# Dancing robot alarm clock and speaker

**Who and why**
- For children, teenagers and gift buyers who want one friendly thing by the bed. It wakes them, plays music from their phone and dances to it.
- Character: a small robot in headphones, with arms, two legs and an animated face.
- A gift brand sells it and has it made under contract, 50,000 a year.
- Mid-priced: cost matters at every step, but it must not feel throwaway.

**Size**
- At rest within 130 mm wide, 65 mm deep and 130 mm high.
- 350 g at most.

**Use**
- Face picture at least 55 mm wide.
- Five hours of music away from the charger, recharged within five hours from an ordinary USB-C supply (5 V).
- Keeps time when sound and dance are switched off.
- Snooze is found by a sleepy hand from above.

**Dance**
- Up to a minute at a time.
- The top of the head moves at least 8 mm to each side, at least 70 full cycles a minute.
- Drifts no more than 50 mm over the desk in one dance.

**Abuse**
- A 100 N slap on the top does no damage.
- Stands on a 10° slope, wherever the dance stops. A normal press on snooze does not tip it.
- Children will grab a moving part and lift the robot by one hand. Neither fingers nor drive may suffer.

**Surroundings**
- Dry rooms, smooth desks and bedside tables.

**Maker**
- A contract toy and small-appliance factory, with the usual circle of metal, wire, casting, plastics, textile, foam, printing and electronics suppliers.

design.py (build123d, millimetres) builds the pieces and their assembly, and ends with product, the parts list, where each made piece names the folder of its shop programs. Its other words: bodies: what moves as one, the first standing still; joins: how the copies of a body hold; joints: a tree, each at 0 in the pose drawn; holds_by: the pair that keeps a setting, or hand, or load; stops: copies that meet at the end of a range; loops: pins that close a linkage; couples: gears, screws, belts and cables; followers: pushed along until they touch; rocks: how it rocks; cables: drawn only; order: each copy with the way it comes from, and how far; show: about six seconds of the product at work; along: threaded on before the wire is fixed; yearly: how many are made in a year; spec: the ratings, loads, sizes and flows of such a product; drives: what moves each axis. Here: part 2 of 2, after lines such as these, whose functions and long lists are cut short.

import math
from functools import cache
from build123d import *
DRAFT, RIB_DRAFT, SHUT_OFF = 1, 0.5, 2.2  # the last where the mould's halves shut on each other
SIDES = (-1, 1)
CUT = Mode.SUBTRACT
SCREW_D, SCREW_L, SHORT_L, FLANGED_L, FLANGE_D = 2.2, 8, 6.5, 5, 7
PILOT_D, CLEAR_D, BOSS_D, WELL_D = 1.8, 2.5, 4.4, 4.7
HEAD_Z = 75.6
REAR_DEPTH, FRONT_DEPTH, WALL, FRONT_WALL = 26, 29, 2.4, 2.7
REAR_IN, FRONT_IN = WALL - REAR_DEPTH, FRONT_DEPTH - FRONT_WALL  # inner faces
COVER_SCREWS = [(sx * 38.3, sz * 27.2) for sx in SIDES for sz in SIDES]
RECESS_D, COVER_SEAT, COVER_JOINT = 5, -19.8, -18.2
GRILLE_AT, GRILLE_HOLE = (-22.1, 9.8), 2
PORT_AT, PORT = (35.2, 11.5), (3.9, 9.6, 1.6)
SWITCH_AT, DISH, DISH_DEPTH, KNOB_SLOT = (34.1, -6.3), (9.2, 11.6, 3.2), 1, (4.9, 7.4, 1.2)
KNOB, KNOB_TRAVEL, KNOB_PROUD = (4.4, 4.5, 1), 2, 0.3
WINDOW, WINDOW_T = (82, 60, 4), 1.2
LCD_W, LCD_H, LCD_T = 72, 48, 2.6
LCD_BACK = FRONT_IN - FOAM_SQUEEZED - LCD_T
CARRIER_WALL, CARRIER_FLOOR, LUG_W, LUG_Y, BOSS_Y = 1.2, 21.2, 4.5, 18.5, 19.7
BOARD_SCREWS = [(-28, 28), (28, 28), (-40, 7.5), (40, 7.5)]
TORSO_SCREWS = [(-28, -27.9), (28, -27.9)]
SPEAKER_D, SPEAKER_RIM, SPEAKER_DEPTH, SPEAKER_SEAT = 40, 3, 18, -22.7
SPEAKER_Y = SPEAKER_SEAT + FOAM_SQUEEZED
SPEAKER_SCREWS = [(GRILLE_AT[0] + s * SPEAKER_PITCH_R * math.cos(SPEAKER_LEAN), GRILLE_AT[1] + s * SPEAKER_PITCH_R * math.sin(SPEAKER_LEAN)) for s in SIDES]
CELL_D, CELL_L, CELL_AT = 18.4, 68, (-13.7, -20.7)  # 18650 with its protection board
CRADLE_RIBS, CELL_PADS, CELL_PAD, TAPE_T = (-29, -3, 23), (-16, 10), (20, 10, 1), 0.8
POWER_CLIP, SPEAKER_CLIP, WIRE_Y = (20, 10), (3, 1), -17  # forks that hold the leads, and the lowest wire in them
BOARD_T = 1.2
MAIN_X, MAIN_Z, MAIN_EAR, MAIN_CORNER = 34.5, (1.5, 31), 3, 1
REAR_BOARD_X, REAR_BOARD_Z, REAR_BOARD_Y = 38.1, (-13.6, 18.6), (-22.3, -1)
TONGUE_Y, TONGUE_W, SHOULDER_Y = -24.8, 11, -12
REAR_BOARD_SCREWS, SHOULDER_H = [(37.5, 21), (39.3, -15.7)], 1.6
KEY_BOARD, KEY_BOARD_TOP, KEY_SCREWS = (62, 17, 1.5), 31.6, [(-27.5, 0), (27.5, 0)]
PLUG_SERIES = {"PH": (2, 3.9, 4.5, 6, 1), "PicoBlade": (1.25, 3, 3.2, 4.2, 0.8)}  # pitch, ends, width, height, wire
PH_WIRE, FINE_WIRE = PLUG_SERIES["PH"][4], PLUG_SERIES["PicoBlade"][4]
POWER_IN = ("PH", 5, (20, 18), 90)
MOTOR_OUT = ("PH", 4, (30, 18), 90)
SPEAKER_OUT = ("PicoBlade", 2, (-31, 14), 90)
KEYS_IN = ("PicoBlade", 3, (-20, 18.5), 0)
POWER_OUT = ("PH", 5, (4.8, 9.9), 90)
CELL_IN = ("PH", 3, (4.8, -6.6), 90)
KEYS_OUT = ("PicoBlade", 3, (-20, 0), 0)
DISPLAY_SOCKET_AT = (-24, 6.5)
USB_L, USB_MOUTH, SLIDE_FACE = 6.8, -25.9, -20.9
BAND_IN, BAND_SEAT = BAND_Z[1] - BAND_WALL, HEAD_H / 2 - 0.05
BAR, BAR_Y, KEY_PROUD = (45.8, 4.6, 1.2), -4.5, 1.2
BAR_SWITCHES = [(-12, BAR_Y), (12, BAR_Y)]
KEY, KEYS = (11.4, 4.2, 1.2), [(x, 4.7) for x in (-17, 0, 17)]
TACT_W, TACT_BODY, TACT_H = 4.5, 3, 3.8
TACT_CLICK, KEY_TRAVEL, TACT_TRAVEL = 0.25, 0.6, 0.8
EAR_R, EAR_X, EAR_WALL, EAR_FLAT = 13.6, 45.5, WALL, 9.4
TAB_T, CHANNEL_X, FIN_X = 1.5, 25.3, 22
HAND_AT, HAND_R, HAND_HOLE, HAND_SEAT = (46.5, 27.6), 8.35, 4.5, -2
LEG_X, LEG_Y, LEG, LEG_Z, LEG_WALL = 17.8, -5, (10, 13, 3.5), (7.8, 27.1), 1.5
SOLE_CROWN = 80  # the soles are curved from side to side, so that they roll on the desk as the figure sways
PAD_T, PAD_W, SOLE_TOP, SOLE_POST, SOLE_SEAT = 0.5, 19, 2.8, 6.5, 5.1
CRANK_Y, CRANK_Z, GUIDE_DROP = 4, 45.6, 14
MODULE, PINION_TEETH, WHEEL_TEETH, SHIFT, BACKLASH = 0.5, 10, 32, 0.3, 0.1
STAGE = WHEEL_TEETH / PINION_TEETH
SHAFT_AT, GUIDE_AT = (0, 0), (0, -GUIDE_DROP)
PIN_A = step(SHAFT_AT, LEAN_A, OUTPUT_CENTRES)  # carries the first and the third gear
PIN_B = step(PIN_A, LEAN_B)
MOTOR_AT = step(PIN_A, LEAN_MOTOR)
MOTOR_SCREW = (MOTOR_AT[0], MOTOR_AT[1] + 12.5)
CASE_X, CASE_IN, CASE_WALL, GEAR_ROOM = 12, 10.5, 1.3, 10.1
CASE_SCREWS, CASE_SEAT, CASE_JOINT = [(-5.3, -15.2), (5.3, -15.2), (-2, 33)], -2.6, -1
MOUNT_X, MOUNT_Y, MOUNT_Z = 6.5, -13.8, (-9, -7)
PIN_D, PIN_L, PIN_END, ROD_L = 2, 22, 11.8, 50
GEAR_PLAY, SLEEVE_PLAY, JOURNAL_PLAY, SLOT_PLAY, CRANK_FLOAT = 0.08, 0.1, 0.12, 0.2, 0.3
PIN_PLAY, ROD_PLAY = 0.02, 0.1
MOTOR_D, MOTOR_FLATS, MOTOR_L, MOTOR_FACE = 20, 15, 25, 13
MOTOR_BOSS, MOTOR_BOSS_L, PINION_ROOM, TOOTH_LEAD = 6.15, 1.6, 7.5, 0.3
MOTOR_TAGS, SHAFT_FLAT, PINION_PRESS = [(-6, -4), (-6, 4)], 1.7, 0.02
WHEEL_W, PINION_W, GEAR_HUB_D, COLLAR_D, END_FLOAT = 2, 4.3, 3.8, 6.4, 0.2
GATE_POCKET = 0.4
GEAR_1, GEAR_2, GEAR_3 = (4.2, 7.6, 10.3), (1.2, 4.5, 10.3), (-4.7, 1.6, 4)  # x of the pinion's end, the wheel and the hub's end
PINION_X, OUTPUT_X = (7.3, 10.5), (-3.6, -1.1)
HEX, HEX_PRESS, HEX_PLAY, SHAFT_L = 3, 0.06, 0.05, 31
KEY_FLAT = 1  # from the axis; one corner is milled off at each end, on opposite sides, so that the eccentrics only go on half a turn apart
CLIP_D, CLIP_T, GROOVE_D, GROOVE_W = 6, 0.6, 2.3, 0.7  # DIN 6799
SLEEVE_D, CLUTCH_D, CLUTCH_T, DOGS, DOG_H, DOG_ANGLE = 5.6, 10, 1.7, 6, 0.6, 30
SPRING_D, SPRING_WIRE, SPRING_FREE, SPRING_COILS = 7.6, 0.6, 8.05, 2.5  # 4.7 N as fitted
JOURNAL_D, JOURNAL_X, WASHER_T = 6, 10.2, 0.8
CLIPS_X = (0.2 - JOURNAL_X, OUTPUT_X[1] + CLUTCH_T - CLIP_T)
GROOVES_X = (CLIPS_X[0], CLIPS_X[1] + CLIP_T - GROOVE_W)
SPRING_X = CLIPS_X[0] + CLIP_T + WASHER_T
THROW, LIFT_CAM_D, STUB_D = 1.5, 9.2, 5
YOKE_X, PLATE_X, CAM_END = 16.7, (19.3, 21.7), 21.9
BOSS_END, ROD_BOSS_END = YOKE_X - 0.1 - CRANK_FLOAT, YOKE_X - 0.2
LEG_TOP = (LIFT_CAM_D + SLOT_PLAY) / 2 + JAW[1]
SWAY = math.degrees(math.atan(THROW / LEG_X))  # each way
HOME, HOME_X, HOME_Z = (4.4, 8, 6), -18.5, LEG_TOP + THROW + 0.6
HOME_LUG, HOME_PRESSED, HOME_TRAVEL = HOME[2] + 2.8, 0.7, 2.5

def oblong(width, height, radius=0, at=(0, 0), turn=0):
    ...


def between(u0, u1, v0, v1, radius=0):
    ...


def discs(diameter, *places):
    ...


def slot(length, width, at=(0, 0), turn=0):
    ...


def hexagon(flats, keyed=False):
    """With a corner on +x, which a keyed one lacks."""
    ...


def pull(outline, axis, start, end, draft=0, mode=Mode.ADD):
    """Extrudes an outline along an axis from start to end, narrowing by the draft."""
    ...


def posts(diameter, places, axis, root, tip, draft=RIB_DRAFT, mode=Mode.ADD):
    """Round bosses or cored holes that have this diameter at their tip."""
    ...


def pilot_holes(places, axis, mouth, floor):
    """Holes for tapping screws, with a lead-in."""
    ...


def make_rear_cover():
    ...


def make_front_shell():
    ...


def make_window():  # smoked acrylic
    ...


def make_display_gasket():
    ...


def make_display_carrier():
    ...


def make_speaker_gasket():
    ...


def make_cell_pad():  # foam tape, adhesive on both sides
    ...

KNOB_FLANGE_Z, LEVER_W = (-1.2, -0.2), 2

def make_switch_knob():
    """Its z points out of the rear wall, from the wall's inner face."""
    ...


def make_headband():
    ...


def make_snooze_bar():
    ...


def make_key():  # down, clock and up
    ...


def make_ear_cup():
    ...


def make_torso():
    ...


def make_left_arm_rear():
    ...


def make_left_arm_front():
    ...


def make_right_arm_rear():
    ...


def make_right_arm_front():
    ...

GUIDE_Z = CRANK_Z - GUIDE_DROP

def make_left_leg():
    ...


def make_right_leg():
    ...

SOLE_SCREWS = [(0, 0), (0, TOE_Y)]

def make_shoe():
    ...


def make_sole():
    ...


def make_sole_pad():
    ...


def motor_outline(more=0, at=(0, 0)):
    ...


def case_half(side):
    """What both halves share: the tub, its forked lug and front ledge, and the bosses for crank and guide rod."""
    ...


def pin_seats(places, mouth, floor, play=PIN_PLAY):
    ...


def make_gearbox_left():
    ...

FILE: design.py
def make_gearbox_right():
    motor_end = MOTOR_FACE + MOTOR_L
    with BuildPart() as half:
        add(case_half(1))
        # Screw bosses end in spigots that set the halves to each other
        posts(BOSS_D + 1, CASE_SCREWS, "X", CASE_IN, 0.1)
        posts(BOSS_D - 0.05, CASE_SCREWS, "X", 0.1, CASE_JOINT, 5)
        pilot_holes(CASE_SCREWS, "X", CASE_JOINT, CASE_IN - 0.5)
        # Pocket for the motor, and the boss of the screw that keeps it in
        pull(motor_outline(1.55, MOTOR_AT), "X", CASE_X, motor_end - 1, RIB_DRAFT)
        posts(BOSS_D, [MOTOR_SCREW], "X", CASE_X, motor_end - 0.05)
        posts(PIN_D + 2.2, [PIN_A], "X", CASE_X, MOTOR_FACE)
        pull(motor_outline(0.3, MOTOR_AT), "X", motor_end, MOTOR_FACE, RIB_DRAFT, CUT)
        # The motor's boss centres it. The pinion is pressed on from inside afterwards, and runs over a recess.
        pull(discs(MOTOR_BOSS + 0.1, MOTOR_AT), "X", CASE_IN, MOTOR_FACE, mode=CUT)
        pull(discs(MOTOR_BOSS + 0.9, MOTOR_AT), "X", MOTOR_FACE, MOTOR_FACE - 0.4, 45, CUT)
        pull(discs(PINION_ROOM, MOTOR_AT), "X", CASE_IN, MOTOR_FACE - MOTOR_BOSS_L, DRAFT, CUT)
        pilot_holes([MOTOR_SCREW], "X", motor_end - 0.05, motor_end - 10)
        posts(2, [MOTOR_SCREW], "X", CASE_IN, motor_end - 10, mode=CUT)
        pin_seats([PIN_A, PIN_B], CASE_IN, PIN_END + 0.2)
        pin_seats([GUIDE_AT], CASE_IN, ROD_BOSS_END, ROD_PLAY)
    return half.part


@cache
def teeth(count):
    """Involute teeth of 20 degrees, the first on +x. Pinions are shifted out, wheels in."""
    shift = SHIFT if count == PINION_TEETH else -SHIFT
    pressure, pitch = math.radians(20), MODULE * count / 2
    base, root = pitch * math.cos(pressure), pitch + MODULE * (shift - 1.25)
    tip = pitch + MODULE * (shift + 1)
    half = (MODULE * (math.pi / 2 + 2 * shift * math.tan(pressure)) - BACKLASH / 2) / (2 * pitch) + math.tan(pressure) - pressure
    start = max(base, root)
    radii = [start + (tip - start) * share for share in (0, 0.15, 0.4, 0.7, 1)]
    flank = [(r, half - math.tan(a := math.acos(min(base / r, 1))) + a) for r in radii]
    polar = lambda r, angle: (r * math.cos(angle), r * math.sin(angle))
    rising, falling, foot, gap = [polar(r, -a) for r, a in flank], [polar(r, a) for r, a in flank[::-1]], flank[0][1], 2 * math.pi / count
    with BuildLine() as tooth:
        if root < base:
            Line(polar(root, -foot), rising[0])
            Line(falling[-1], polar(root, foot))
        Spline(rising)
        ThreePointArc(rising[-1], (tip, 0), falling[0])
        Spline(falling)
        ThreePointArc(polar(root, foot), polar(root, gap / 2), polar(root, gap - foot))
    with BuildSketch() as outline:
        make_face([edge.rotate(Axis.Z, 360 * k / count) for k in range(count) for edge in tooth.edges()])
    return outline.sketch


def compound_gear(pinion_end, wheel, hub_end):
    with BuildPart() as gear:
        pull(teeth(WHEEL_TEETH), "Z", 0, WHEEL_W)
        pull(teeth(PINION_TEETH), "Z", 0, pinion_end - wheel)
        if wheel - pinion_end > PINION_W:  # a collar backs a pinion that stands far out
            posts(COLLAR_D, [(0, 0)], "Z", 0, pinion_end - wheel + PINION_W, DRAFT)
        posts(GEAR_HUB_D, [(0, 0)], "Z", WHEEL_W, hub_end - wheel)
        pull(discs(PIN_D + GEAR_PLAY), "Z", pinion_end - wheel, hub_end - wheel, mode=CUT)
        pull(between(0, GEAR_HUB_D, -0.75, 0.75), "Z", hub_end - wheel, hub_end - wheel - GATE_POCKET, mode=CUT)  # sinks the gate under the thrust face
    return gear.part


def make_first_gear():
    return compound_gear(*GEAR_1)


def make_second_gear():
    return compound_gear(*GEAR_2)


def make_third_gear():
    return compound_gear(*GEAR_3)


def motor_shaft_end(less=0):
    with BuildSketch() as outline:
        Circle((PIN_D - less) / 2)
        with Locations((SHAFT_FLAT - PIN_D / 2 - less / 2, 0)):
            Rectangle(PIN_D, PIN_D, align=(Align.MIN, Align.CENTER), mode=CUT)
    return outline.sketch


def make_motor_pinion():
    width = PINION_X[1] - PINION_X[0]
    with BuildPart() as pinion:
        pull(teeth(PINION_TEETH), "Z", 0, width)
        tip = pinion.part.bounding_box().max.X
        pull(discs(2 * (tip - TOOTH_LEAD + width)), "Z", width, 0, 45, Mode.INTERSECT)  # leads the teeth into mesh as the case is shut
        pull(motor_shaft_end(PINION_PRESS), "Z", 0, width, mode=CUT)
        pull(discs(PIN_D + 0.5), "Z", width, width - 0.3, 45, CUT)
    return pinion.part


def dogs(play=0):
    """The clutch's ramps, hanging from z = 0."""
    top, height = 0.3 + play, DOG_H + play
    foot = top + height / math.tan(math.radians(DOG_ANGLE))
    with BuildPart() as ramps:
        for k in range(DOGS):
            with BuildSketch(Plane(Rot(0, 0, 360 * k / DOGS) * Plane.YZ.offset(SLEEVE_D / 2 - 0.4).location)):
                Polygon((-foot, 0), (-top, -height), (top, -height), (foot, 0), align=None)
        extrude(amount=(CLUTCH_D - SLEEVE_D) / 2 + 0.3 + 4 * play)
    return ramps.part


def make_output_gear():
    width = OUTPUT_X[1] - OUTPUT_X[0]
    with BuildPart() as gear:
        pull(teeth(WHEEL_TEETH), "Z", 0, -width)
        pull(discs(SLEEVE_D + SLEEVE_PLAY), "Z", 0, -width, mode=CUT)
        add(dogs(0.04), mode=CUT)
    return gear.part


def make_clutch_hub():
    """It slips over the hexagon, and its recess keeps the clip behind it from coming off."""
    end = SPRING_X + 0.25 - OUTPUT_X[1]
    with BuildPart() as hub:
        pull(discs(CLUTCH_D), "Z", 0, CLUTCH_T, DRAFT)
        pull(discs(SLEEVE_D), "Z", 0, end, RIB_DRAFT)
        add(dogs())
        pull(hexagon(HEX + HEX_PLAY + 2 * (CLUTCH_T - end) * math.tan(math.radians(RIB_DRAFT))), "Z", end, CLUTCH_T, RIB_DRAFT, CUT)
        pull(discs(CLIP_D + 0.5), "Z", CLUTCH_T, CLUTCH_T - CLIP_T, DRAFT, CUT)
    return hub.part


def make_clutch_spring():
    with BuildPart() as spring:
        pull(discs(SPRING_D), "Z", 0, OUTPUT_X[0] - SPRING_X)
        pull(discs(SPRING_D - 2 * SPRING_WIRE), "Z", 0, OUTPUT_X[0] - SPRING_X, mode=CUT)
    return spring.part


def make_crank_shaft():
    with BuildPart() as shaft:
        extrude(hexagon(HEX), amount=SHAFT_L / 2, both=True)
        for x in GROOVES_X:
            pull(discs(2 * HEX) - discs(GROOVE_D), "Z", x, x + GROOVE_W, mode=CUT)
        for s in SIDES:
            pull(between(s * KEY_FLAT, s * HEX, -HEX, HEX), "Z", s * JOURNAL_X, s * SHAFT_L / 2, mode=CUT)
    return shaft.part


LIFT_CAM_Z = (YOKE_X - 0.1 - JOURNAL_X, PLATE_X[0] - 0.1 - JOURNAL_X)


def make_eccentric():
    """A journal, the lift cam and a stub that guides the leg; z points outward."""
    end = CAM_END - JOURNAL_X
    with BuildPart() as part:
        pull(discs(JOURNAL_D), "Z", 0, LIFT_CAM_Z[0])
        chamfer(part.faces().sort_by(Axis.Z)[0].edges(), 0.3)
        pull(discs(LIFT_CAM_D, (THROW, 0)), "Z", *LIFT_CAM_Z)
        pull(discs(STUB_D), "Z", LIFT_CAM_Z[1], end)
        chamfer(part.faces().sort_by(Axis.Z)[-1].edges(), 0.3)
        pull(hexagon(HEX - HEX_PRESS, keyed=True), "Z", 0, SHAFT_L / 2 - JOURNAL_X, mode=CUT)
        pull(hexagon(HEX + 0.7, keyed=True), "Z", 0, 0.4, 45, CUT)
        pilot_holes([(0, 0)], "Z", end, end - FLANGED_L - 0.5)
    return part.part


# Boards, whose parts stand on +z apart from the key board's socket

def main_board_outline():
    ear_x, ear_z = BOARD_SCREWS[-1]
    with BuildSketch() as outline:
        add(between(-MAIN_X, MAIN_X, *MAIN_Z))
        add(oblong(2 * (ear_x + MAIN_EAR), 2 * MAIN_EAR, at=(0, ear_z)))
        fillet(outline.vertices(), MAIN_CORNER)
        add(discs(CLEAR_D, *BOARD_SCREWS), mode=CUT)
    return outline.sketch


def rear_board_outline():
    """Its x points to the rear."""
    with BuildSketch() as outline:
        add(between(-REAR_BOARD_Y[1], -REAR_BOARD_Y[0], REAR_BOARD_Z[0] + SHOULDER_H, REAR_BOARD_Z[1] - SHOULDER_H))
        add(between(-SHOULDER_Y, -REAR_BOARD_Y[0], *REAR_BOARD_Z))
        add(between(-SHOULDER_Y, -TONGUE_Y, PORT_AT[1] - TONGUE_W / 2, PORT_AT[1] + TONGUE_W / 2))
        fillet(outline.vertices(), 0.5)
    return outline.sketch


def key_board_outline():
    with BuildSketch() as outline:
        add(oblong(*KEY_BOARD))
        add(discs(CLEAR_D, *KEY_SCREWS), mode=CUT)
    return outline.sketch


def board(outline):
    with BuildPart() as bare:
        extrude(outline, amount=BOARD_T)
    return bare.part


def make_main_board():
    return board(main_board_outline())


def make_rear_board():
    return board(rear_board_outline())


def make_key_board():
    return board(key_board_outline())


# Bought parts

def tapping_screw(length, flange=0):
    """Pan head with a cross recess; with a flange it is a blunt washer-head screw."""
    r, head, rise = SCREW_D / 2, 2.1, 0.5 if flange else 0
    skirt = [(flange / 2, 0), (flange / 2, rise), (head, rise)] if flange else [(head, 0)]
    tip = [(r - 0.3, -length), (r, 0.4 - length)] if flange else [(0.2, -length), (r, 1.76 - length)]
    with BuildPart() as screw:
        with BuildSketch(Plane.XZ):
            with BuildLine():
                Polyline((1.4, 1.83), (0, 1.83), (0, -length), *tip, (r, 0), *skirt, (head, 1.06))
                RadiusArc((head, 1.06), (1.4, 1.83), -1.2)
            make_face()
        revolve(axis=Axis.Z)
        for turn in (0, 90):
            with BuildSketch(Plane.XZ.rotated((0, 0, turn))):
                Polygon((-1.3, 1.83), (-0.4, 0.6), (0.4, 0.6), (1.3, 1.83), align=None)
            extrude(amount=0.25, both=True, mode=CUT)
    return screw.part


def dowel(length):
    with BuildPart() as pin:
        pull(discs(PIN_D), "Z", 0, length)
        chamfer(pin.edges().filter_by(GeomType.CIRCLE), 0.2)
    return pin.part


def make_clutch_clip():  # DIN 6799 2.3
    with BuildPart() as clip:
        with BuildSketch():
            Circle(CLIP_D / 2)
            Circle(GROOVE_D / 2, mode=CUT)
            Polygon((0, -0.97), (0.7, -0.97), (3, -1.2), (3, 1.2), (0.7, 0.97), (0, 0.97), align=None, mode=CUT)
        extrude(amount=CLIP_T)
    return clip.part


def make_spring_washer():  # ISO 7089 M4
    with BuildPart() as washer:
        pull(discs(9), "Z", 0, WASHER_T)
        pull(discs(4.3), "Z", 0, WASHER_T, mode=CUT)
    return washer.part


def make_motor():  # size 130, with its shaft ordered to length; z runs from its face to its end cap
    with BuildPart() as motor:
        pull(motor_outline(), "Z", 0, MOTOR_L)
        pull(discs(MOTOR_BOSS), "Z", 0, -MOTOR_BOSS_L)
        pull(discs(10), "Z", MOTOR_L, MOTOR_L + 2)
        for at in MOTOR_TAGS:
            pull(oblong(0.4, 1.8, at=at), "Z", MOTOR_L, MOTOR_L + 2.5)
        pull(discs(PIN_D + 0.04), "Z", -MOTOR_BOSS_L, MOTOR_L + 1, mode=CUT)
    return motor.part


def make_motor_rotor():
    with BuildPart() as rotor:
        pull(discs(PIN_D), "Z", PINION_X[1] - MOTOR_FACE, MOTOR_L + 0.9)
        pull(motor_shaft_end(), "Z", PINION_X[1] - MOTOR_FACE, PINION_X[0] - MOTOR_FACE)
    return rotor.part


SPEAKER_TAGS, SPEAKER_TAG_Z = [(16, -2.5), (16, 2.5)], 8.5


def make_speaker():  # z runs from the rim to the magnet
    r = SPEAKER_D / 2
    with BuildPart() as speaker:
        with BuildSketch(Plane.XZ):
            with BuildLine():
                Polyline((5, 4.6), (r - 2.5, 1.6), (r - 2.5, 0), (r, 0), (r, SPEAKER_RIM), (r - 2, SPEAKER_RIM), (12.5, 9.5), (9, 9.5), (9, 10.5), (11, 10.5), (11, SPEAKER_DEPTH), (0, SPEAKER_DEPTH), (0, 2.6))
                RadiusArc((0, 2.6), (5, 4.6), -7.3)
            make_face()
        revolve(axis=Axis.Z)
        for at in SPEAKER_TAGS:
            pull(oblong(0.4, 2, at=at), "Z", SPEAKER_RIM, SPEAKER_TAG_Z)
    return speaker.part


def make_cell():
    with BuildPart() as cell:
        Cylinder(CELL_D / 2, CELL_L)
        fillet(cell.edges().filter_by(GeomType.CIRCLE), 0.8)
    return cell.part


def make_display():
    with BuildPart() as display:
        pull(oblong(LCD_W, LCD_H), "Z", 0, LCD_T)
    return display.part



def make_display_socket():  # for a flat cable of 10 ways at 0.5
    with BuildPart() as socket:
        pull(between(-4.05, 4.05, -4.4, 1.2), "Z", 0, 2)
        pull(between(-2.8, 2.8, -4.4, -1), "Z", 0.75, 1.25, mode=CUT)
    return socket.part


def make_usb_socket():  # USB Type-C receptacle, mouth 8.34 x 2.56, which opens toward +x
    with BuildPart() as socket:
        pull(oblong(8.94, 3.26, 1.3, (0, 1.63)), "X", 0, -USB_L)
        pull(oblong(8.34, 2.56, 1.1, (0, 1.63)), "X", 0, -6.2, mode=CUT)
        pull(oblong(6.69, 0.7, 0.2, (0, 1.63)), "X", -0.9, -6.2)
    return socket.part


LEVER_HEIGHT = REAR_BOARD_X - BOARD_T - SWITCH_AT[0]


def make_slide_switch():  # its lever points to +x
    with BuildPart() as switch:
        pull(between(-4.4, 0, -4.3, 4.3), "Z", 0, 4.7)
        pull(oblong(LEVER_W + KNOB_TRAVEL, LEVER_W + 0.1, at=(0, LEVER_HEIGHT)), "X", 0, -2.5, mode=CUT)
    return switch.part


def make_slide_switch_lever():
    with BuildPart() as lever:
        pull(oblong(LEVER_W, LEVER_W), "X", -2.45, 4)
    return lever.part


def make_tact_switch():
    with BuildPart() as switch:
        pull(oblong(TACT_W, TACT_W), "Z", 0, TACT_BODY)
        pull(discs(2.6), "Z", TACT_BODY, 1, mode=CUT)
    return switch.part


def make_tact_switch_plunger():
    with BuildPart() as plunger:
        pull(discs(2.5), "Z", 1 + TACT_TRAVEL, TACT_H)
    return plunger.part


HOME_PLUNGER = (LEG_TOP - HOME_Z, 2)  # its tip and its inner end


def make_home_switch():  # its plunger points down, and its lug lies on the gearbox's side
    with BuildPart() as switch:
        pull(oblong(*HOME[:2]), "Z", 0, HOME[2])
        pull(slot(3, 5, (0, HOME_LUG - 1.5), 90), "X", 0, HOME[0] / 2)
        pull(discs(CLEAR_D - 0.2, (0, HOME_LUG)), "X", 0, HOME[0] / 2, mode=CUT)
        pull(discs(2.1), "Z", 0, HOME_PLUNGER[1] + HOME_TRAVEL - HOME_PRESSED, mode=CUT)
    return switch.part


def make_home_switch_plunger():
    with BuildPart() as plunger:
        pull(discs(2), "Z", *HOME_PLUNGER)
        fillet(plunger.faces().sort_by(Axis.Z)[0].edges(), 0.6)
    return plunger.part


def plug_body(series, poles, tight=0):
    """The part of a plug that goes into its socket, with the rib that keys it."""
    pitch, ends, width, height, _ = PLUG_SERIES[series]
    with BuildPart() as body:
        pull(oblong((poles - 1) * pitch + ends - 1 + tight, width - 1 + tight), "Z", 1, height)
        pull(between(-pitch / 2, pitch / 2, 0, width / 2), "Z", 2, height)
    return body.part


def socket_for(series, poles, *_):
    pitch, ends, width, height, _ = PLUG_SERIES[series]
    with BuildPart() as socket:
        pull(oblong((poles - 1) * pitch + ends, width), "Z", 0, height)
        add(plug_body(series, poles), mode=CUT)
    return socket.part


PLUG_GRIP, PLUG_TIGHT = 1.6, 0.04


def plug_for(series, poles, *_):
    pitch, ends, width, height, _ = PLUG_SERIES[series]
    with BuildPart() as plug:
        add(plug_body(series, poles, PLUG_TIGHT))
        pull(oblong((poles - 1) * pitch + ends, width - 0.6), "Z", height, height + PLUG_GRIP)
    return plug.part


# Places

def facing(origin, z_dir, x_dir=None):
    return Plane(origin, x_dir=x_dir or ((0, 1, 0) if z_dir[0] else (1, 0, 0)), z_dir=z_dir).location


REAR, FRONT, LEFT, RIGHT, UP, DOWN = (0, -1, 0), (0, 1, 0), (-1, 0, 0), (1, 0, 0), (0, 0, 1), (0, 0, -1)
HEAD, GEARBOX = Pos(0, 0, HEAD_Z), Pos(0, CRANK_Y, CRANK_Z)
ON_MAIN = facing((0, LUG_Y - BOARD_T, HEAD_Z), REAR)
ON_REAR = facing((REAR_BOARD_X - BOARD_T, 0, HEAD_Z), LEFT, REAR)
ON_KEYS = Pos(0, 0, HEAD_Z + KEY_BOARD_TOP)
UNDER_KEYS = facing((0, 0, HEAD_Z + KEY_BOARD_TOP - BOARD_T), DOWN)
KNOB_AT = (SWITCH_AT[0], SWITCH_AT[1] + KNOB_TRAVEL / 2)


def in_head(at, y, way=REAR):
    return facing((at[0], y, HEAD_Z + at[1]), way)


def in_gearbox(at, x, way=RIGHT, turn=0):
    return facing((x, CRANK_Y + at[0], CRANK_Z + at[1]), way) * Rot(0, 0, turn)


def seated(face, connector):
    return face * Pos(*connector[2]) * Rot(0, 0, connector[3])


def meshing(wheel_at, wheel_turn, pinion_at):
    """The turn of a pinion whose teeth stand in the wheel's gaps."""
    toward = math.degrees(math.atan2(pinion_at[1] - wheel_at[1], pinion_at[0] - wheel_at[0]))
    return toward + 180 - (0.5 - (toward - wheel_turn) * WHEEL_TEETH / 360) * 360 / PINION_TEETH


TURN_3 = meshing(SHAFT_AT, 0, PIN_A)
TURN_2 = meshing(PIN_A, TURN_3, PIN_B)
TURN_1 = meshing(PIN_B, TURN_2, PIN_A)
TURN_MOTOR = meshing(PIN_A, TURN_1, MOTOR_AT)
SPEAKER = in_head(GRILLE_AT, SPEAKER_Y, FRONT)
MOTOR = in_gearbox(MOTOR_AT, MOTOR_FACE)
ON_LEG = GEARBOX * Pos(HOME_X, 0, HOME_Z)
FEET = [Pos(s * LEG_X, LEG_Y, 0) for s in SIDES]
HANDS = [Pos(s * HAND_AT[0], 0, HAND_AT[1]) for s in SIDES]

if __name__ == "__main__":
    screw, short, flanged, clip = tapping_screw(SCREW_L), tapping_screw(SHORT_L), tapping_screw(FLANGED_L, FLANGE_D), make_clutch_clip()
    ear, key, shoe, sole, pad, pin = make_ear_cup(), make_key(), make_shoe(), make_sole(), make_sole_pad(), dowel(PIN_L)
    tact, plunger, cell_pad, eccentric = make_tact_switch(), make_tact_switch_plunger(), make_cell_pad(), make_eccentric()
    power, keys = [seated(ON_MAIN, POWER_IN), seated(ON_REAR, POWER_OUT)], [seated(ON_MAIN, KEYS_IN), seated(UNDER_KEYS, KEYS_OUT)]
    assembly = Compound(children=[
        HEAD * make_rear_cover(),  # Rear cover
        HEAD * make_front_shell(),  # Front shell
        in_head((0, 0), FRONT_DEPTH - WINDOW_T, FRONT) * make_window(),  # Window
        in_head((0, 0), FRONT_IN) * make_display_gasket(),  # Display gasket
        in_head((0, 0), LCD_BACK, FRONT) * make_display(),  # Display
        HEAD * make_display_carrier(),  # Display carrier
        ON_MAIN * Pos(0, 0, -BOARD_T) * make_main_board(),  # Main board
        ON_MAIN * Pos(*DISPLAY_SOCKET_AT) * make_display_socket(),  # Display socket
        ON_REAR * Pos(0, 0, -BOARD_T) * make_rear_board(),  # Rear board
        ON_REAR * Pos(-USB_MOUTH, PORT_AT[1]) * make_usb_socket(),  # USB-C socket
        ON_REAR * Pos(-SLIDE_FACE, SWITCH_AT[1]) * make_slide_switch(),  # Slide switch
        ON_REAR * Pos(-SLIDE_FACE, KNOB_AT[1], LEVER_HEIGHT) * make_slide_switch_lever(),  # Slide switch lever
        in_head(KNOB_AT, REAR_IN) * make_switch_knob(),  # Switch knob
        in_head(GRILLE_AT, SPEAKER_SEAT, FRONT) * make_speaker_gasket(),  # Speaker gasket
        SPEAKER * make_speaker(),  # Speaker
        facing((0, CELL_AT[0], HEAD_Z + CELL_AT[1]), RIGHT) * make_cell(),  # Cell
        *[in_head((x, CELL_AT[1]), REAR_IN, FRONT) * cell_pad for x in CELL_PADS],  # Cell pad
        *[place * socket_for(*POWER_IN) for place in power],  # Power socket
        *[place * plug_for(*POWER_IN) for place in power],  # Power plug
        *[place * socket_for(*KEYS_IN) for place in keys],  # Keys socket
        *[place * plug_for(*KEYS_IN) for place in keys],  # Keys plug
        seated(ON_MAIN, MOTOR_OUT) * socket_for(*MOTOR_OUT),  # Motor socket
        seated(ON_MAIN, MOTOR_OUT) * plug_for(*MOTOR_OUT),  # Motor plug
        seated(ON_MAIN, SPEAKER_OUT) * socket_for(*SPEAKER_OUT),  # Speaker socket
        seated(ON_MAIN, SPEAKER_OUT) * plug_for(*SPEAKER_OUT),  # Speaker plug
        seated(ON_REAR, CELL_IN) * socket_for(*CELL_IN),  # Cell socket
        seated(ON_REAR, CELL_IN) * plug_for(*CELL_IN),  # Cell plug
        HEAD * make_headband(),  # Headband
        Pos(0, BAR_Y, HEAD_Z + BAND_IN) * make_snooze_bar(),  # Snooze bar
        *[Pos(*at, HEAD_Z + BAND_IN) * key for at in KEYS],  # Key
        ON_KEYS * Pos(0, 0, -BOARD_T) * make_key_board(),  # Key board
        *[ON_KEYS * Pos(*at) * tact for at in KEYS + BAR_SWITCHES],  # Tact switch
        *[ON_KEYS * Pos(*at) * plunger for at in KEYS + BAR_SWITCHES],  # Tact switch plunger
        *[facing((s * EAR_X, 0, HEAD_Z), (s, 0, 0), (0, s, 0)) * ear for s in SIDES],  # Ear cup
        Pos(0, 0, 0) * make_torso(),  # Torso
        HANDS[0] * make_left_arm_rear(),  # Left arm rear
        HANDS[0] * make_left_arm_front(),  # Left arm front
        HANDS[1] * make_right_arm_rear(),  # Right arm rear
        HANDS[1] * make_right_arm_front(),  # Right arm front
        GEARBOX * make_gearbox_left(),  # Gearbox left
        GEARBOX * make_gearbox_right(),  # Gearbox right
        MOTOR * make_motor(),  # Motor
        MOTOR * Rot(0, 0, TURN_MOTOR) * make_motor_rotor(),  # Motor rotor
        in_gearbox(MOTOR_AT, PINION_X[0], turn=TURN_MOTOR) * make_motor_pinion(),  # Motor pinion
        in_gearbox(PIN_A, GEAR_1[1], turn=TURN_1) * make_first_gear(),  # First gear
        in_gearbox(PIN_B, GEAR_2[1], turn=TURN_2) * make_second_gear(),  # Second gear
        in_gearbox(PIN_A, GEAR_3[1], turn=TURN_3) * make_third_gear(),  # Third gear
        *[in_gearbox(at, PIN_END - PIN_L) * pin for at in (PIN_A, PIN_B)],  # Gear pin
        in_gearbox(SHAFT_AT, OUTPUT_X[1]) * make_output_gear(),  # Output gear
        in_gearbox(SHAFT_AT, OUTPUT_X[1]) * make_clutch_hub(),  # Clutch hub
        in_gearbox(SHAFT_AT, SPRING_X) * make_clutch_spring(),  # Clutch spring
        in_gearbox(SHAFT_AT, SPRING_X - WASHER_T) * make_spring_washer(),  # Spring washer
        *[in_gearbox(SHAFT_AT, x) * clip for x in CLIPS_X],  # Clutch clip
        in_gearbox(SHAFT_AT, 0) * make_crank_shaft(),  # Crank shaft
        *[in_gearbox(SHAFT_AT, s * JOURNAL_X, (s, 0, 0), 90 - 90 * s) * eccentric for s in SIDES],  # Eccentric
        in_gearbox(GUIDE_AT, -ROD_L / 2) * dowel(ROD_L),  # Guide rod
        Pos(-LEG_X, CRANK_Y, GUIDE_Z) * make_left_leg(),  # Left leg
        Pos(LEG_X, CRANK_Y, GUIDE_Z) * make_right_leg(),  # Right leg
        ON_LEG * make_home_switch(),  # Home switch
        ON_LEG * make_home_switch_plunger(),  # Home switch plunger
        ON_LEG * facing((0, 0, HOME_LUG), LEFT) * short,  # Home switch screw
        *[foot * shoe for foot in FEET],  # Shoe
        *[foot * sole for foot in FEET],  # Sole
        *[foot * pad for foot in FEET],  # Sole pad
        *[foot * facing((*at, SOLE_SEAT), DOWN) * screw for foot in FEET for at in SOLE_SCREWS],  # Sole screw
        *[in_gearbox(SHAFT_AT, s * CAM_END, (s, 0, 0)) * flanged for s in SIDES],  # Leg retainer screw
        in_gearbox(MOTOR_SCREW, MOTOR_FACE + MOTOR_L) * flanged,  # Motor screw
        *[in_gearbox(at, CASE_SEAT, LEFT) * screw for at in CASE_SCREWS],  # Gearbox screw
        *[GEARBOX * Pos(s * MOUNT_X, MOUNT_Y, MOUNT_Z[1] - 0.05) * screw for s in SIDES],  # Mounting screw
        *[hand * facing((0, HAND_SEAT, 0), REAR) * screw for hand in HANDS],  # Hand screw
        *[in_head(at, LUG_Y - TAB_T) * screw for at in TORSO_SCREWS],  # Torso screw
        *[in_head(at, LUG_Y - BOARD_T) * screw for at in BOARD_SCREWS],  # Main board screw
        *[UNDER_KEYS * Pos(*at) * short for at in KEY_SCREWS],  # Key board screw
        *[in_head(at, SPEAKER_Y + SPEAKER_RIM, FRONT) * flanged for at in SPEAKER_SCREWS],  # Speaker screw
        *[in_head(at, SHOULDER_Y, FRONT) * flanged for at in REAR_BOARD_SCREWS],  # Rear board screw
        *[in_head(at, COVER_SEAT) * screw for at in COVER_SCREWS],  # Cover screw
    ])

BLUE, ORANGE, BLACK, DARK, IVORY = "#62c8fa plastic", "#ee9a26 plastic", "#353535 plastic", "#142628 plastic", "#f0ecdc plastic"
POM = "acetal (POM)"


def made(material, finish, *names, **more):
    return {name: {"folder": name.lower().replace(" ", "_"), "material": material, "finish": finish, **more} for name in names}


def bought(what, finish, material, grams):
    return {"bought": what, "finish": finish, "material": material, "grams": grams}


def connector(name, series, poles, *_):
    maker = "JST" if series == "PH" else "Molex"
    return {f"{name} socket": bought(f"{maker} {series} header, {poles} pins, upright", "white plastic", "PA6", 0.1 * poles),
            f"{name} plug": bought(f"{maker} {series} plug, {poles} pins, keyed", "white plastic", "PA6", 0.1 * poles)}


def copies(name, first, last=None):
    return [f"{name}-{k}" for k in (range(first, last + 1) if last else range(1, first + 1))]


def point(place, *xyz):
    return [round(v, 3) for v in (place * Pos(*xyz)).position]


def axle(at, x=0):
    return point(in_gearbox(at, x), 0, 0, 0)


def poles(face, plug):
    """Where the wires leave a plug, from the lowest or leftmost on."""
    pitch, _, _, height, _ = PLUG_SERIES[plug[0]]
    return sorted(point(seated(face, plug), (k - (plug[1] - 1) / 2) * pitch, 0, height + PLUG_GRIP) for k in range(plug[1]))


def wire(d, colour, *way):
    return {"d": d, "finish": f"{colour} plastic", "through": [["frame", list(at), list(heading)] for at, heading in way]}


def beside(way, dy, dz):
    """One wire's share of a way through the head."""
    return [((x, y + dy, HEAD_Z + z + dz), heading) for (x, y, z), heading in way]


def put(names, way=None, travel=30):
    return {"put": [names] if isinstance(names, str) else names, **({"from": list(way), "travel": travel} if way else {})}


MOTOR_NAME = "brushed DC motor 130, 3.7 V 1.5 W, 9000 rpm, with a flatted shaft 2 x 5.7 and a 100 nF suppression capacitor"
TACT_NAME = f"tact switch 4.5 x 4.5 x 3.8 with a soft silicone plunger, 1.6 N, closing after {TACT_CLICK} of {TACT_TRAVEL} mm, with its own return spring"
HOME_NAME = f"detector switch with lug and leads, 0.3 N, closing after 0.8 of {HOME_TRAVEL} mm, with its own return spring"
SLIDE_NAME = "slide switch SPDT, angled, 2 mm travel with detents, 12 V 0.1 A"
PAN_HEAD = {"bought": f"TAPPING {SCREW_D}x{SCREW_L}", "finish": "blackened steel"}
WASHER_HEAD = {**bought(f"washer-head tapping screw {SCREW_D} x {FLANGED_L}, flange {FLANGE_D}", "blackened steel", "steel", 0.4),
               "threads": [{"male": True, "d": SCREW_D, "pitch": -0.99, "from": [0, 0, 0], "to": [0, 0, -FLANGED_L]}]}
MOTOR_RPM = 9000
GEAR_JOINTS = [("third gear", PIN_A, GEAR_3[1]), ("second gear", PIN_B, GEAR_2[1]), ("first gear", PIN_A, GEAR_1[1]), ("rotor", MOTOR_AT, MOTOR_FACE)]
GEAR_TRAIN = ["Output gear-1", "Third gear-1", "Second gear-1", "First gear-1", "Motor pinion-1"]
LEGS = [("left leg", -1), ("right leg", 1)]
KEY_NAMES = ["down key", "clock key", "up key"]
TURN_SECONDS, BEAT = 60 * STAGE ** 4 / MOTOR_RPM, 30
# The places of five wires in a bundle (y, z), and the bundle's way in bows from its clip to the main board
BUNDLE = [(PH_WIRE * row, PH_WIRE * side / 2) for row, side in ((0, -1), (1, -1), (2, -1), (1, 1), (0, 1))]
POWER_WAY = [((POWER_CLIP[0], WIRE_Y, POWER_CLIP[1]), LEFT), ((9, -19, 13), LEFT), ((4, -15, 17), FRONT), ((9, -11, 21), RIGHT), ((22, -11, 23), RIGHT),
             ((27, -6.5, 25), FRONT), ((22, -2, 26), LEFT), ((9, -2, 26), LEFT), ((5, -2, 22), DOWN), ((9, -2, 18), RIGHT)]
SPEAKER_WAY = [((SPEAKER_CLIP[0], WIRE_Y, SPEAKER_CLIP[1]), RIGHT), ((19, -19, 0), RIGHT), ((24, -14.5, -1), FRONT), ((19, -10, -2), LEFT), ((-8, -8.5, -4), LEFT),
               ((-24, -7, -6), LEFT), ((-31, -1, -4), (0, 1, 0.6)), ((-31, 3, 6), UP)]

product = {
    "name": "Dancing alarm clock speaker robot",
    "yearly": 50000,

    "pieces": {
        **made("ABS", BLUE, "Rear cover", "Front shell", "Switch knob", "Torso", "Left arm rear", "Left arm front", "Right arm rear", "Right arm front"),
        **made("ABS", BLACK, "Headband", "Snooze bar", "Key", "Display carrier"),
        **made("ABS", ORANGE, "Ear cup", "Shoe"),
        **made("ABS", DARK, "Sole"),
        **made(POM, "#8a9096 plastic", "Gearbox left", "Gearbox right"),
        **made("PA6", "#e6dfc4 plastic", "Clutch hub", "Eccentric"),  # nylon, since they slide on acetal
        **made("acrylic", "#15181c plastic", "Window"),
        **made(POM, DARK, "Left leg", "Right leg"),
        **made(POM, IVORY, "Motor pinion", "First gear", "Second gear", "Third gear", "Output gear"),
        **made("free-cutting steel 11SMnPb30", "blackened steel", "Crank shaft"),
        **made("spring steel", "steel", "Clutch spring"),
        **made("rubber", "black rubber", "Sole pad"),
        **made("foam", "black foam", "Display gasket", "Speaker gasket", "Cell pad"),
        **made("FR4", "green", "Main board", "Rear board", "Key board"),
        "Motor": bought(MOTOR_NAME, "zinc steel", "steel", 17),
        "Motor rotor": bought(MOTOR_NAME, "steel", "steel", 0.8),
        "Speaker": bought("speaker 40 mm, 4 ohm 3 W", "#1c2b2e paint", "steel", 35),
        "Cell": bought("lithium-ion cell pack 18650, 3.7 V 1.5 Ah, with protection board, thermistor and leads", "#1b7fd6 plastic", "steel", 44),
        "Display": bought("LCD module with backlight, 72 x 48, SPI, 3.3 V 0.1 W, with flat tail", "#0c1014 plastic", "glass", 24),
        "Display socket": bought("FPC socket, 10 pins at 0.5", "#d8cfb4 plastic", "PA6", 0.2),
        "USB-C socket": bought("USB-C receptacle, 6 pins, 5 V 3 A", "blackened steel", "steel", 0.6),
        "Slide switch": bought(SLIDE_NAME, "zinc steel", "steel", 0.5),
        "Slide switch lever": bought(SLIDE_NAME, "black plastic", "PA6", 0.05),
        "Tact switch": bought(TACT_NAME, "zinc steel", "PA6", 0.12),
        "Tact switch plunger": bought(TACT_NAME, "black plastic", "PA6", 0.02),
        "Home switch": bought(HOME_NAME, "black plastic", "PA6", 0.4),
        "Home switch plunger": bought(HOME_NAME, "white plastic", POM, 0.02),
        **connector("Power", *POWER_IN), **connector("Motor", *MOTOR_OUT), **connector("Speaker", *SPEAKER_OUT), **connector("Keys", *KEYS_IN), **connector("Cell", *CELL_IN),
        "Gear pin": {"bought": f"ISO2338 {PIN_D}x{PIN_L}"},
        "Guide rod": bought(f"hardened and ground steel pin {PIN_D} x {ROD_L}, 58 HRC", "steel", "steel", 1.2),
        "Clutch clip": {"bought": f"DIN6799 {GROOVE_D}"},
        "Spring washer": {"bought": "ISO7089 M4"},
        **{f"{name} screw": PAN_HEAD for name in ("Sole", "Gearbox", "Mounting", "Hand", "Torso", "Main board", "Cover")},
        **{f"{name} screw": {**PAN_HEAD, "bought": f"TAPPING {SCREW_D}x{SHORT_L}"} for name in ("Key board", "Home switch")},
        **{f"{name} screw": WASHER_HEAD for name in ("Leg retainer", "Motor", "Speaker", "Rear board")},
    },
    "bodies": {
        "frame": ["Front shell-1"],
        # The output gear is free on the hub and turns with the crank only until the clutch slips
        "crank": ["Crank shaft-1", "Clutch hub-1", "Output gear-1", "Clutch spring-1", "Spring washer-1", *copies("Clutch clip", 2), *copies("Eccentric", 2), *copies("Leg retainer screw", 2)],
        "third gear": ["Third gear-1"], "second gear": ["Second gear-1"], "first gear": ["First gear-1"],
        "rotor": ["Motor rotor-1", "Motor pinion-1"],
        **{name: [f"{name.capitalize()}-1", f"Shoe-{k}", f"Sole-{k}", f"Sole pad-{k}", *copies("Sole screw", 2 * k - 1, 2 * k)] for k, (name, _) in enumerate(LEGS, 1)},
        "home switch": ["Home switch plunger-1"],
        "power switch": ["Switch knob-1", "Slide switch lever-1"],
        "snooze bar": ["Snooze bar-1", *copies("Tact switch plunger", 4, 5)],
        **{name: [f"Key-{k}", f"Tact switch plunger-{k}"] for k, name in enumerate(KEY_NAMES, 1)},
    },
    "joins": [
        ["Window-1", "Front shell-1", "glue"], ["Display gasket-1", "Front shell-1", "glue"], ["Speaker gasket-1", "Rear cover-1", "glue"],
        *[[name, other, "glue"] for name in copies("Cell pad", 2) for other in ("Rear cover-1", "Cell-1")],
        *[[f"Sole pad-{k}", f"Sole-{k}", "glue"] for k in (1, 2)],
        # These press fits only keep the pieces on while the drive is built. Flat and hexagon carry the torque;
        # the second gear keeps the pinion from walking off, and the torso's fins the eccentrics.
        ["Motor pinion-1", "Motor rotor-1", "press"],
        *[[name, "Crank shaft-1", "press"] for name in copies("Eccentric", 2)],
        *[[name, "Main board-1", "solder"] for name in ("Display socket-1", "Power socket-1", "Keys socket-1", "Motor socket-1", "Speaker socket-1")],
        *[[name, "Rear board-1", "solder"] for name in ("USB-C socket-1", "Slide switch-1", "Power socket-2", "Cell socket-1")],
        *[[name, "Key board-1", "solder"] for name in ("Keys socket-2", *copies("Tact switch", 5))],
        # Plugs hold by their contacts and detents, and can be pulled again
        *[[f"{name} plug-{k}", f"{name} socket-{k}", "press"] for name, k in (("Power", 1), ("Power", 2), ("Keys", 1), ("Keys", 2), ("Motor", 1), ("Speaker", 1), ("Cell", 1))],
    ],
    "joints": [
        {"name": "crank", "type": "hinge", "on": "frame", "moves": "crank", "at": axle(SHAFT_AT), "axis": RIGHT},
        *[{"name": name, "type": "hinge", "on": "frame", "moves": name, "at": axle(at, x), "axis": RIGHT} for name, at, x in GEAR_JOINTS],
        *[{"name": name, "type": "slide", "on": "frame", "moves": name, "at": axle(GUIDE_AT, s * PLATE_X[0]), "axis": UP, "range": [-THROW, THROW]} for name, s in LEGS],
        {"name": "home switch", "type": "slide", "on": "frame", "moves": "home switch", "at": point(ON_LEG, 0, 0, 0), "axis": UP, "range": [-HOME_PRESSED, HOME_TRAVEL - HOME_PRESSED]},
        {"name": "power switch", "type": "slide", "on": "frame", "moves": "power switch", "at": point(in_head(KNOB_AT, SLIDE_FACE), 0, 0, 0), "axis": UP, "range": [-KNOB_TRAVEL, 0],
         "holds_by": ["Slide switch lever-1", "Slide switch-1"]},
        *[{"name": name, "type": "slide", "on": "frame", "moves": name, "at": [*at, HEAD_Z + BAND_IN], "axis": DOWN, "range": [0, KEY_TRAVEL], "holds_by": [f"Tact switch plunger-{k}", f"Tact switch-{k}"]}
          for k, (name, at) in enumerate(zip([*KEY_NAMES, "snooze bar"], [*KEYS, (0, BAR_Y)]), 1)],
    ],
    "stops": [{"joint": name, "at": KEY_TRAVEL, "between": pair}
              for name, pair in [("snooze bar", ["Snooze bar-1", "Rear cover-1"]), *[(name, [f"Key-{k}", "Front shell-1"]) for k, name in enumerate(KEY_NAMES, 1)]]],
    "loops": [{"between": [name, "crank"], "type": "slot", "at": axle((s * THROW, 0), s * PLATE_X[0]), "axis": RIGHT, "along": FRONT} for name, s in LEGS],
    "followers": [{"joint": "home switch", "between": ["Home switch plunger-1", "Left leg-1"], "toward": -1}],
    # The dance: one leg is drawn in as the other is pushed out, and the figure rolls from side to side on its curved soles, which both stay
    # on the desk. It wanders about 1 cm a minute (2 to 4 where the pads grip badly), and stands on a slope of 12 degrees wherever the crank is.
    # After a dance, which lasts a minute at most, the controller slows the crank and brakes it as the home switch closes, so that the clock stands upright.
    "rocks": {"axis": FRONT, "centre": [0, 0, SOLE_CROWN], "range": [-SWAY, SWAY]},
    "couples": [{"follows": GEAR_JOINTS[k][0], "drive": GEAR_JOINTS[k - 1][0] if k else "crank", "ratio": -STAGE, "between": [GEAR_TRAIN[k + 1], GEAR_TRAIN[k]]} for k in range(4)],
    # 0.7 mN m at the motor, 105 to 1 and four meshes of 0.88 give 44 mN m, of which the clutch passes about 23, or 40 when dry; dancing takes 2 to 6.
    # Gears, clutch, cams and slots are greased. The controller stops the motor if the home switch has not changed for two seconds.
    "drives": [{"joint": "crank", "by": ["Motor-1", "Motor rotor-1"], "rated": 0.02, "peak": 0.04, "speed": round(360 / TURN_SECONDS)}],
    # Rails: VBUS, 5 V 1.5 A from the USB-C socket, feeds the charger (0.4 A) and, through a diode, VRAW. VBAT, 3.7 V 2 A, runs from the
    # protected cell through the cell harness to the rear board, and feeds VRAW only while VBUS is absent, so that a charge can end.
    # VSYS, 3.3 to 4.7 V 2 A, is VRAW behind the load switch that the slide switch works; it runs through the power harness to the main board.
    # +3V3, 0.6 A, comes from the main board's regulator for radio, display and keys. VKEEP, 3.7 V 1 uA, is VBAT ahead of the switch,
    # through 1 k and the power harness; the controller shuts down at 3.4 V, which leaves the clock weeks of charge.
    # Motor: bridge DRV8837 (1.8 A) on VSYS, motor harness. Home switch: a digital input, motor harness.
    # Speaker: amplifier MAX98357A on VSYS, speaker harness. Keys: resistor ladder to an analogue input, keys harness.
    # Thermistor: the charger's TEMP input, cell harness. Display: SPI, flat tail.
    # The power and speaker leads are about 120 long, so that the rear cover can lie on the bench next to the headband; they fold into bows as it is shut.
    "cables": [
        *[wire(PH_WIRE, colour, ((13 + 1.5 * k, CELL_AT[0], HEAD_Z + CELL_AT[1] + CELL_D / 2), UP), ((end[0] - 5, end[1], end[2]), RIGHT), (end, RIGHT))
          for k, (colour, end) in enumerate(zip(("white", "black", "red"), poles(ON_REAR, CELL_IN)[::-1]))],
        *[wire(PH_WIRE, colour, (start, LEFT), *beside(POWER_WAY, *place), ((end[0] - 4, 1, end[2]), (1, 1, 0)), (end, FRONT))
          for colour, place, start, end in zip(("red", "black", "yellow", "green", "orange"), BUNDLE, poles(ON_REAR, POWER_OUT), poles(ON_MAIN, POWER_IN))],
        *[wire(PH_WIRE, colour, (start, UP), ((-16, 8 + 1.2 * k, HEAD_Z), UP), ((-8, 7 + 1.2 * k, HEAD_Z + 9), RIGHT), ((18, 3 + 1.2 * k, HEAD_Z + 9), RIGHT),
               ((25, 1 + 1.2 * k, end[2] - 4), UP), (end, FRONT))
          for k, (colour, start, end) in enumerate(zip(("blue", "grey"), [point(ON_LEG, -1.2, s * 3.2, HOME[2]) for s in SIDES], poles(ON_MAIN, MOTOR_OUT)[2:]))],
        *[wire(PH_WIRE, colour, (start, REAR), ((35, end[1] - 0.7 - 1.2 * k, start[2] - 3), (1, 0, -0.8)), ((end[0], end[1] - 0.7 - 1.2 * k, HEAD_Z), DOWN), ((end[0], end[1] - 0.7, end[2]), DOWN))
          for k, (colour, start, end) in enumerate(zip(("red", "black"), poles(ON_MAIN, MOTOR_OUT), [point(MOTOR, *at, MOTOR_L + 1.7) for at in MOTOR_TAGS[::-1]]))],
        *[wire(FINE_WIRE, colour, (point(SPEAKER, *tag, SPEAKER_TAG_Z - 1), RIGHT), *beside(SPEAKER_WAY, 0, s * FINE_WIRE / 2), (end, FRONT))
          for s, colour, tag, end in zip(SIDES, ("white", "red"), SPEAKER_TAGS[::-1], poles(ON_MAIN, SPEAKER_OUT))],
        *[wire(FINE_WIRE, colour, (start, DOWN), ((-12, -1, end[2] + k), RIGHT), ((-2, -1.5, end[2] + k), RIGHT), ((2, 2, end[2] + k), FRONT), ((-2, 5.5, end[2] + k), LEFT),
               ((-14, 5, end[2] + k), LEFT), (end, FRONT))
          for k, (colour, start, end) in enumerate(zip(("red", "blue", "black"), poles(UNDER_KEYS, KEYS_OUT), poles(ON_MAIN, KEYS_IN)))],
        wire(0.3, "#c8862a", ((DISPLAY_SOCKET_AT[0], LCD_BACK, HEAD_Z - 14), (0, -1, 0.5)), (point(ON_MAIN, DISPLAY_SOCKET_AT[0], -3, 1), UP), (point(ON_MAIN, DISPLAY_SOCKET_AT[0], DISPLAY_SOCKET_AT[1] - 1, 1), UP)),
    ],
    "order": [
        {"group": "main board", "steps": [put("Main board-1"), put(["Display socket-1", "Power socket-1", "Keys socket-1", "Motor socket-1", "Speaker socket-1"], REAR)]},
        {"group": "rear board", "steps": [put("Rear board-1"), put(["USB-C socket-1", "Power socket-2", "Cell socket-1"], LEFT), put(["Slide switch-1", "Slide switch lever-1"], LEFT)]},
        {"group": "key board", "steps": [put("Key board-1"), *[put([f"Tact switch-{k}", f"Tact switch plunger-{k}"], UP) for k in range(1, 6)], put("Keys socket-2", DOWN)]},
        {"group": "clutch", "steps": [
            put("Crank shaft-1"), put("Clutch clip-2", REAR, 10), put("Clutch hub-1", LEFT), put("Output gear-1", LEFT), put("Clutch spring-1", LEFT), put("Spring washer-1", LEFT),
            put("Clutch clip-1", REAR, 10)]},
        {"group": "motor half", "steps": [put("Gearbox right-1"), put(["Motor-1", "Motor rotor-1"], RIGHT, 40), put("Motor screw-1", RIGHT), put("Motor pinion-1", LEFT)]},
        {"group": "drive", "steps": [
            put("Gearbox left-1"), put(copies("Gear pin", 2), RIGHT), put("Eccentric-1", LEFT), put("@clutch", RIGHT, 40),
            put("Third gear-1", RIGHT), put("Second gear-1", RIGHT), put("First gear-1", RIGHT), put("@motor half", RIGHT), put(copies("Gearbox screw", 3), LEFT),
            put("Eccentric-2", RIGHT, 35), put("Guide rod-1", LEFT, 55),
            put("Left leg-1", LEFT), put("Right leg-1", RIGHT), put("Leg retainer screw-1", LEFT), put("Leg retainer screw-2", RIGHT),
            {"put": ["Home switch-1", "Home switch plunger-1"], "path": [[0, 0, 1], [-30, 0, 0]]}, put("Home switch screw-1", LEFT)]},
        *[{"group": f"{hand.lower()} arm", "steps": [put(f"{hand} arm front-1"), put(f"{hand} arm rear-1", REAR), put(f"Hand screw-{k}", REAR)]} for k, hand in enumerate(("Left", "Right"), 1)],
        {"group": "body", "steps": [
            put("Torso-1"), put("@left arm", UP, 35), put("@right arm", UP, 35), put("@drive", UP, 50), put(copies("Mounting screw", 2), UP, 60),
            put(copies("Shoe", 2), DOWN), put(copies("Sole", 2), DOWN), put(copies("Sole screw", 4), DOWN), put(copies("Sole pad", 2), DOWN)]},
        {"group": "headband", "steps": [
            put("Headband-1"), put(["Snooze bar-1", *copies("Key", 3)], DOWN, 40), put("@key board", DOWN, 40), put(copies("Key board screw", 2), DOWN, 40), put("Keys plug-2", DOWN)]},
        {"group": "back", "steps": [
            put("Rear cover-1"), put(["Speaker gasket-1", *copies("Cell pad", 2)], FRONT), put("Speaker-1", FRONT), put(copies("Speaker screw", 2), FRONT), put("Switch knob-1", FRONT),
            put("@rear board", FRONT), put(copies("Rear board screw", 2), FRONT), put("Cell-1", FRONT),
            {"put": ["Power plug-2", "Cell plug-1"], "path": [[-8, 0, 0], [0, 20, 0]]}]},
        # The front shell lies on its face from the gasket on. The display's tail is led through the carrier, and latched once the main board is screwed down.
        put("Front shell-1"), put("Window-1", FRONT), put("Display gasket-1", REAR, 50), put("Display-1", REAR, 50), put("Display carrier-1", REAR, 50),
        put("@main board", REAR, 50), put(copies("Main board screw", 4), REAR, 50), put("@body", REAR, 60), put(copies("Torso screw", 2), REAR, 50), put("Motor plug-1", REAR, 40),
        put(copies("Ear cup", 2), REAR, 40), put("@headband", REAR, 40), put("Keys plug-1", REAR, 40),
        # The back lies next to the headband, inside up, while its two leads are plugged in
        put(["Power plug-1", "Speaker plug-1"], REAR, 40), put("@back", REAR, 40), put(copies("Cover screw", 4), REAR),
    ],
    "show": [
        {"light": True, "seconds": 0.4}, {"move": {"snooze bar": KEY_TRAVEL}, "seconds": 0.3}, {"move": {"snooze bar": 0}, "seconds": 0.3},
        *[{"move": {"crank": turn, "rock": round(SWAY * math.sin(math.radians(turn)), 2)}, "seconds": TURN_SECONDS * BEAT / 360, "steady": True} for turn in range(BEAT, 7 * 360 + 1, BEAT)],
    ],
    "spec": {"grams": 310, "size": [118, 55, 117], "volts": 3.7, "watts": 0.85, "run_hours": 5, "use": "toy",
             "loads": [{"on": name, "newtons": 100, "way": DOWN} for name in ("Snooze bar-1", "Headband-1")]},  # a slap on the alarm
}
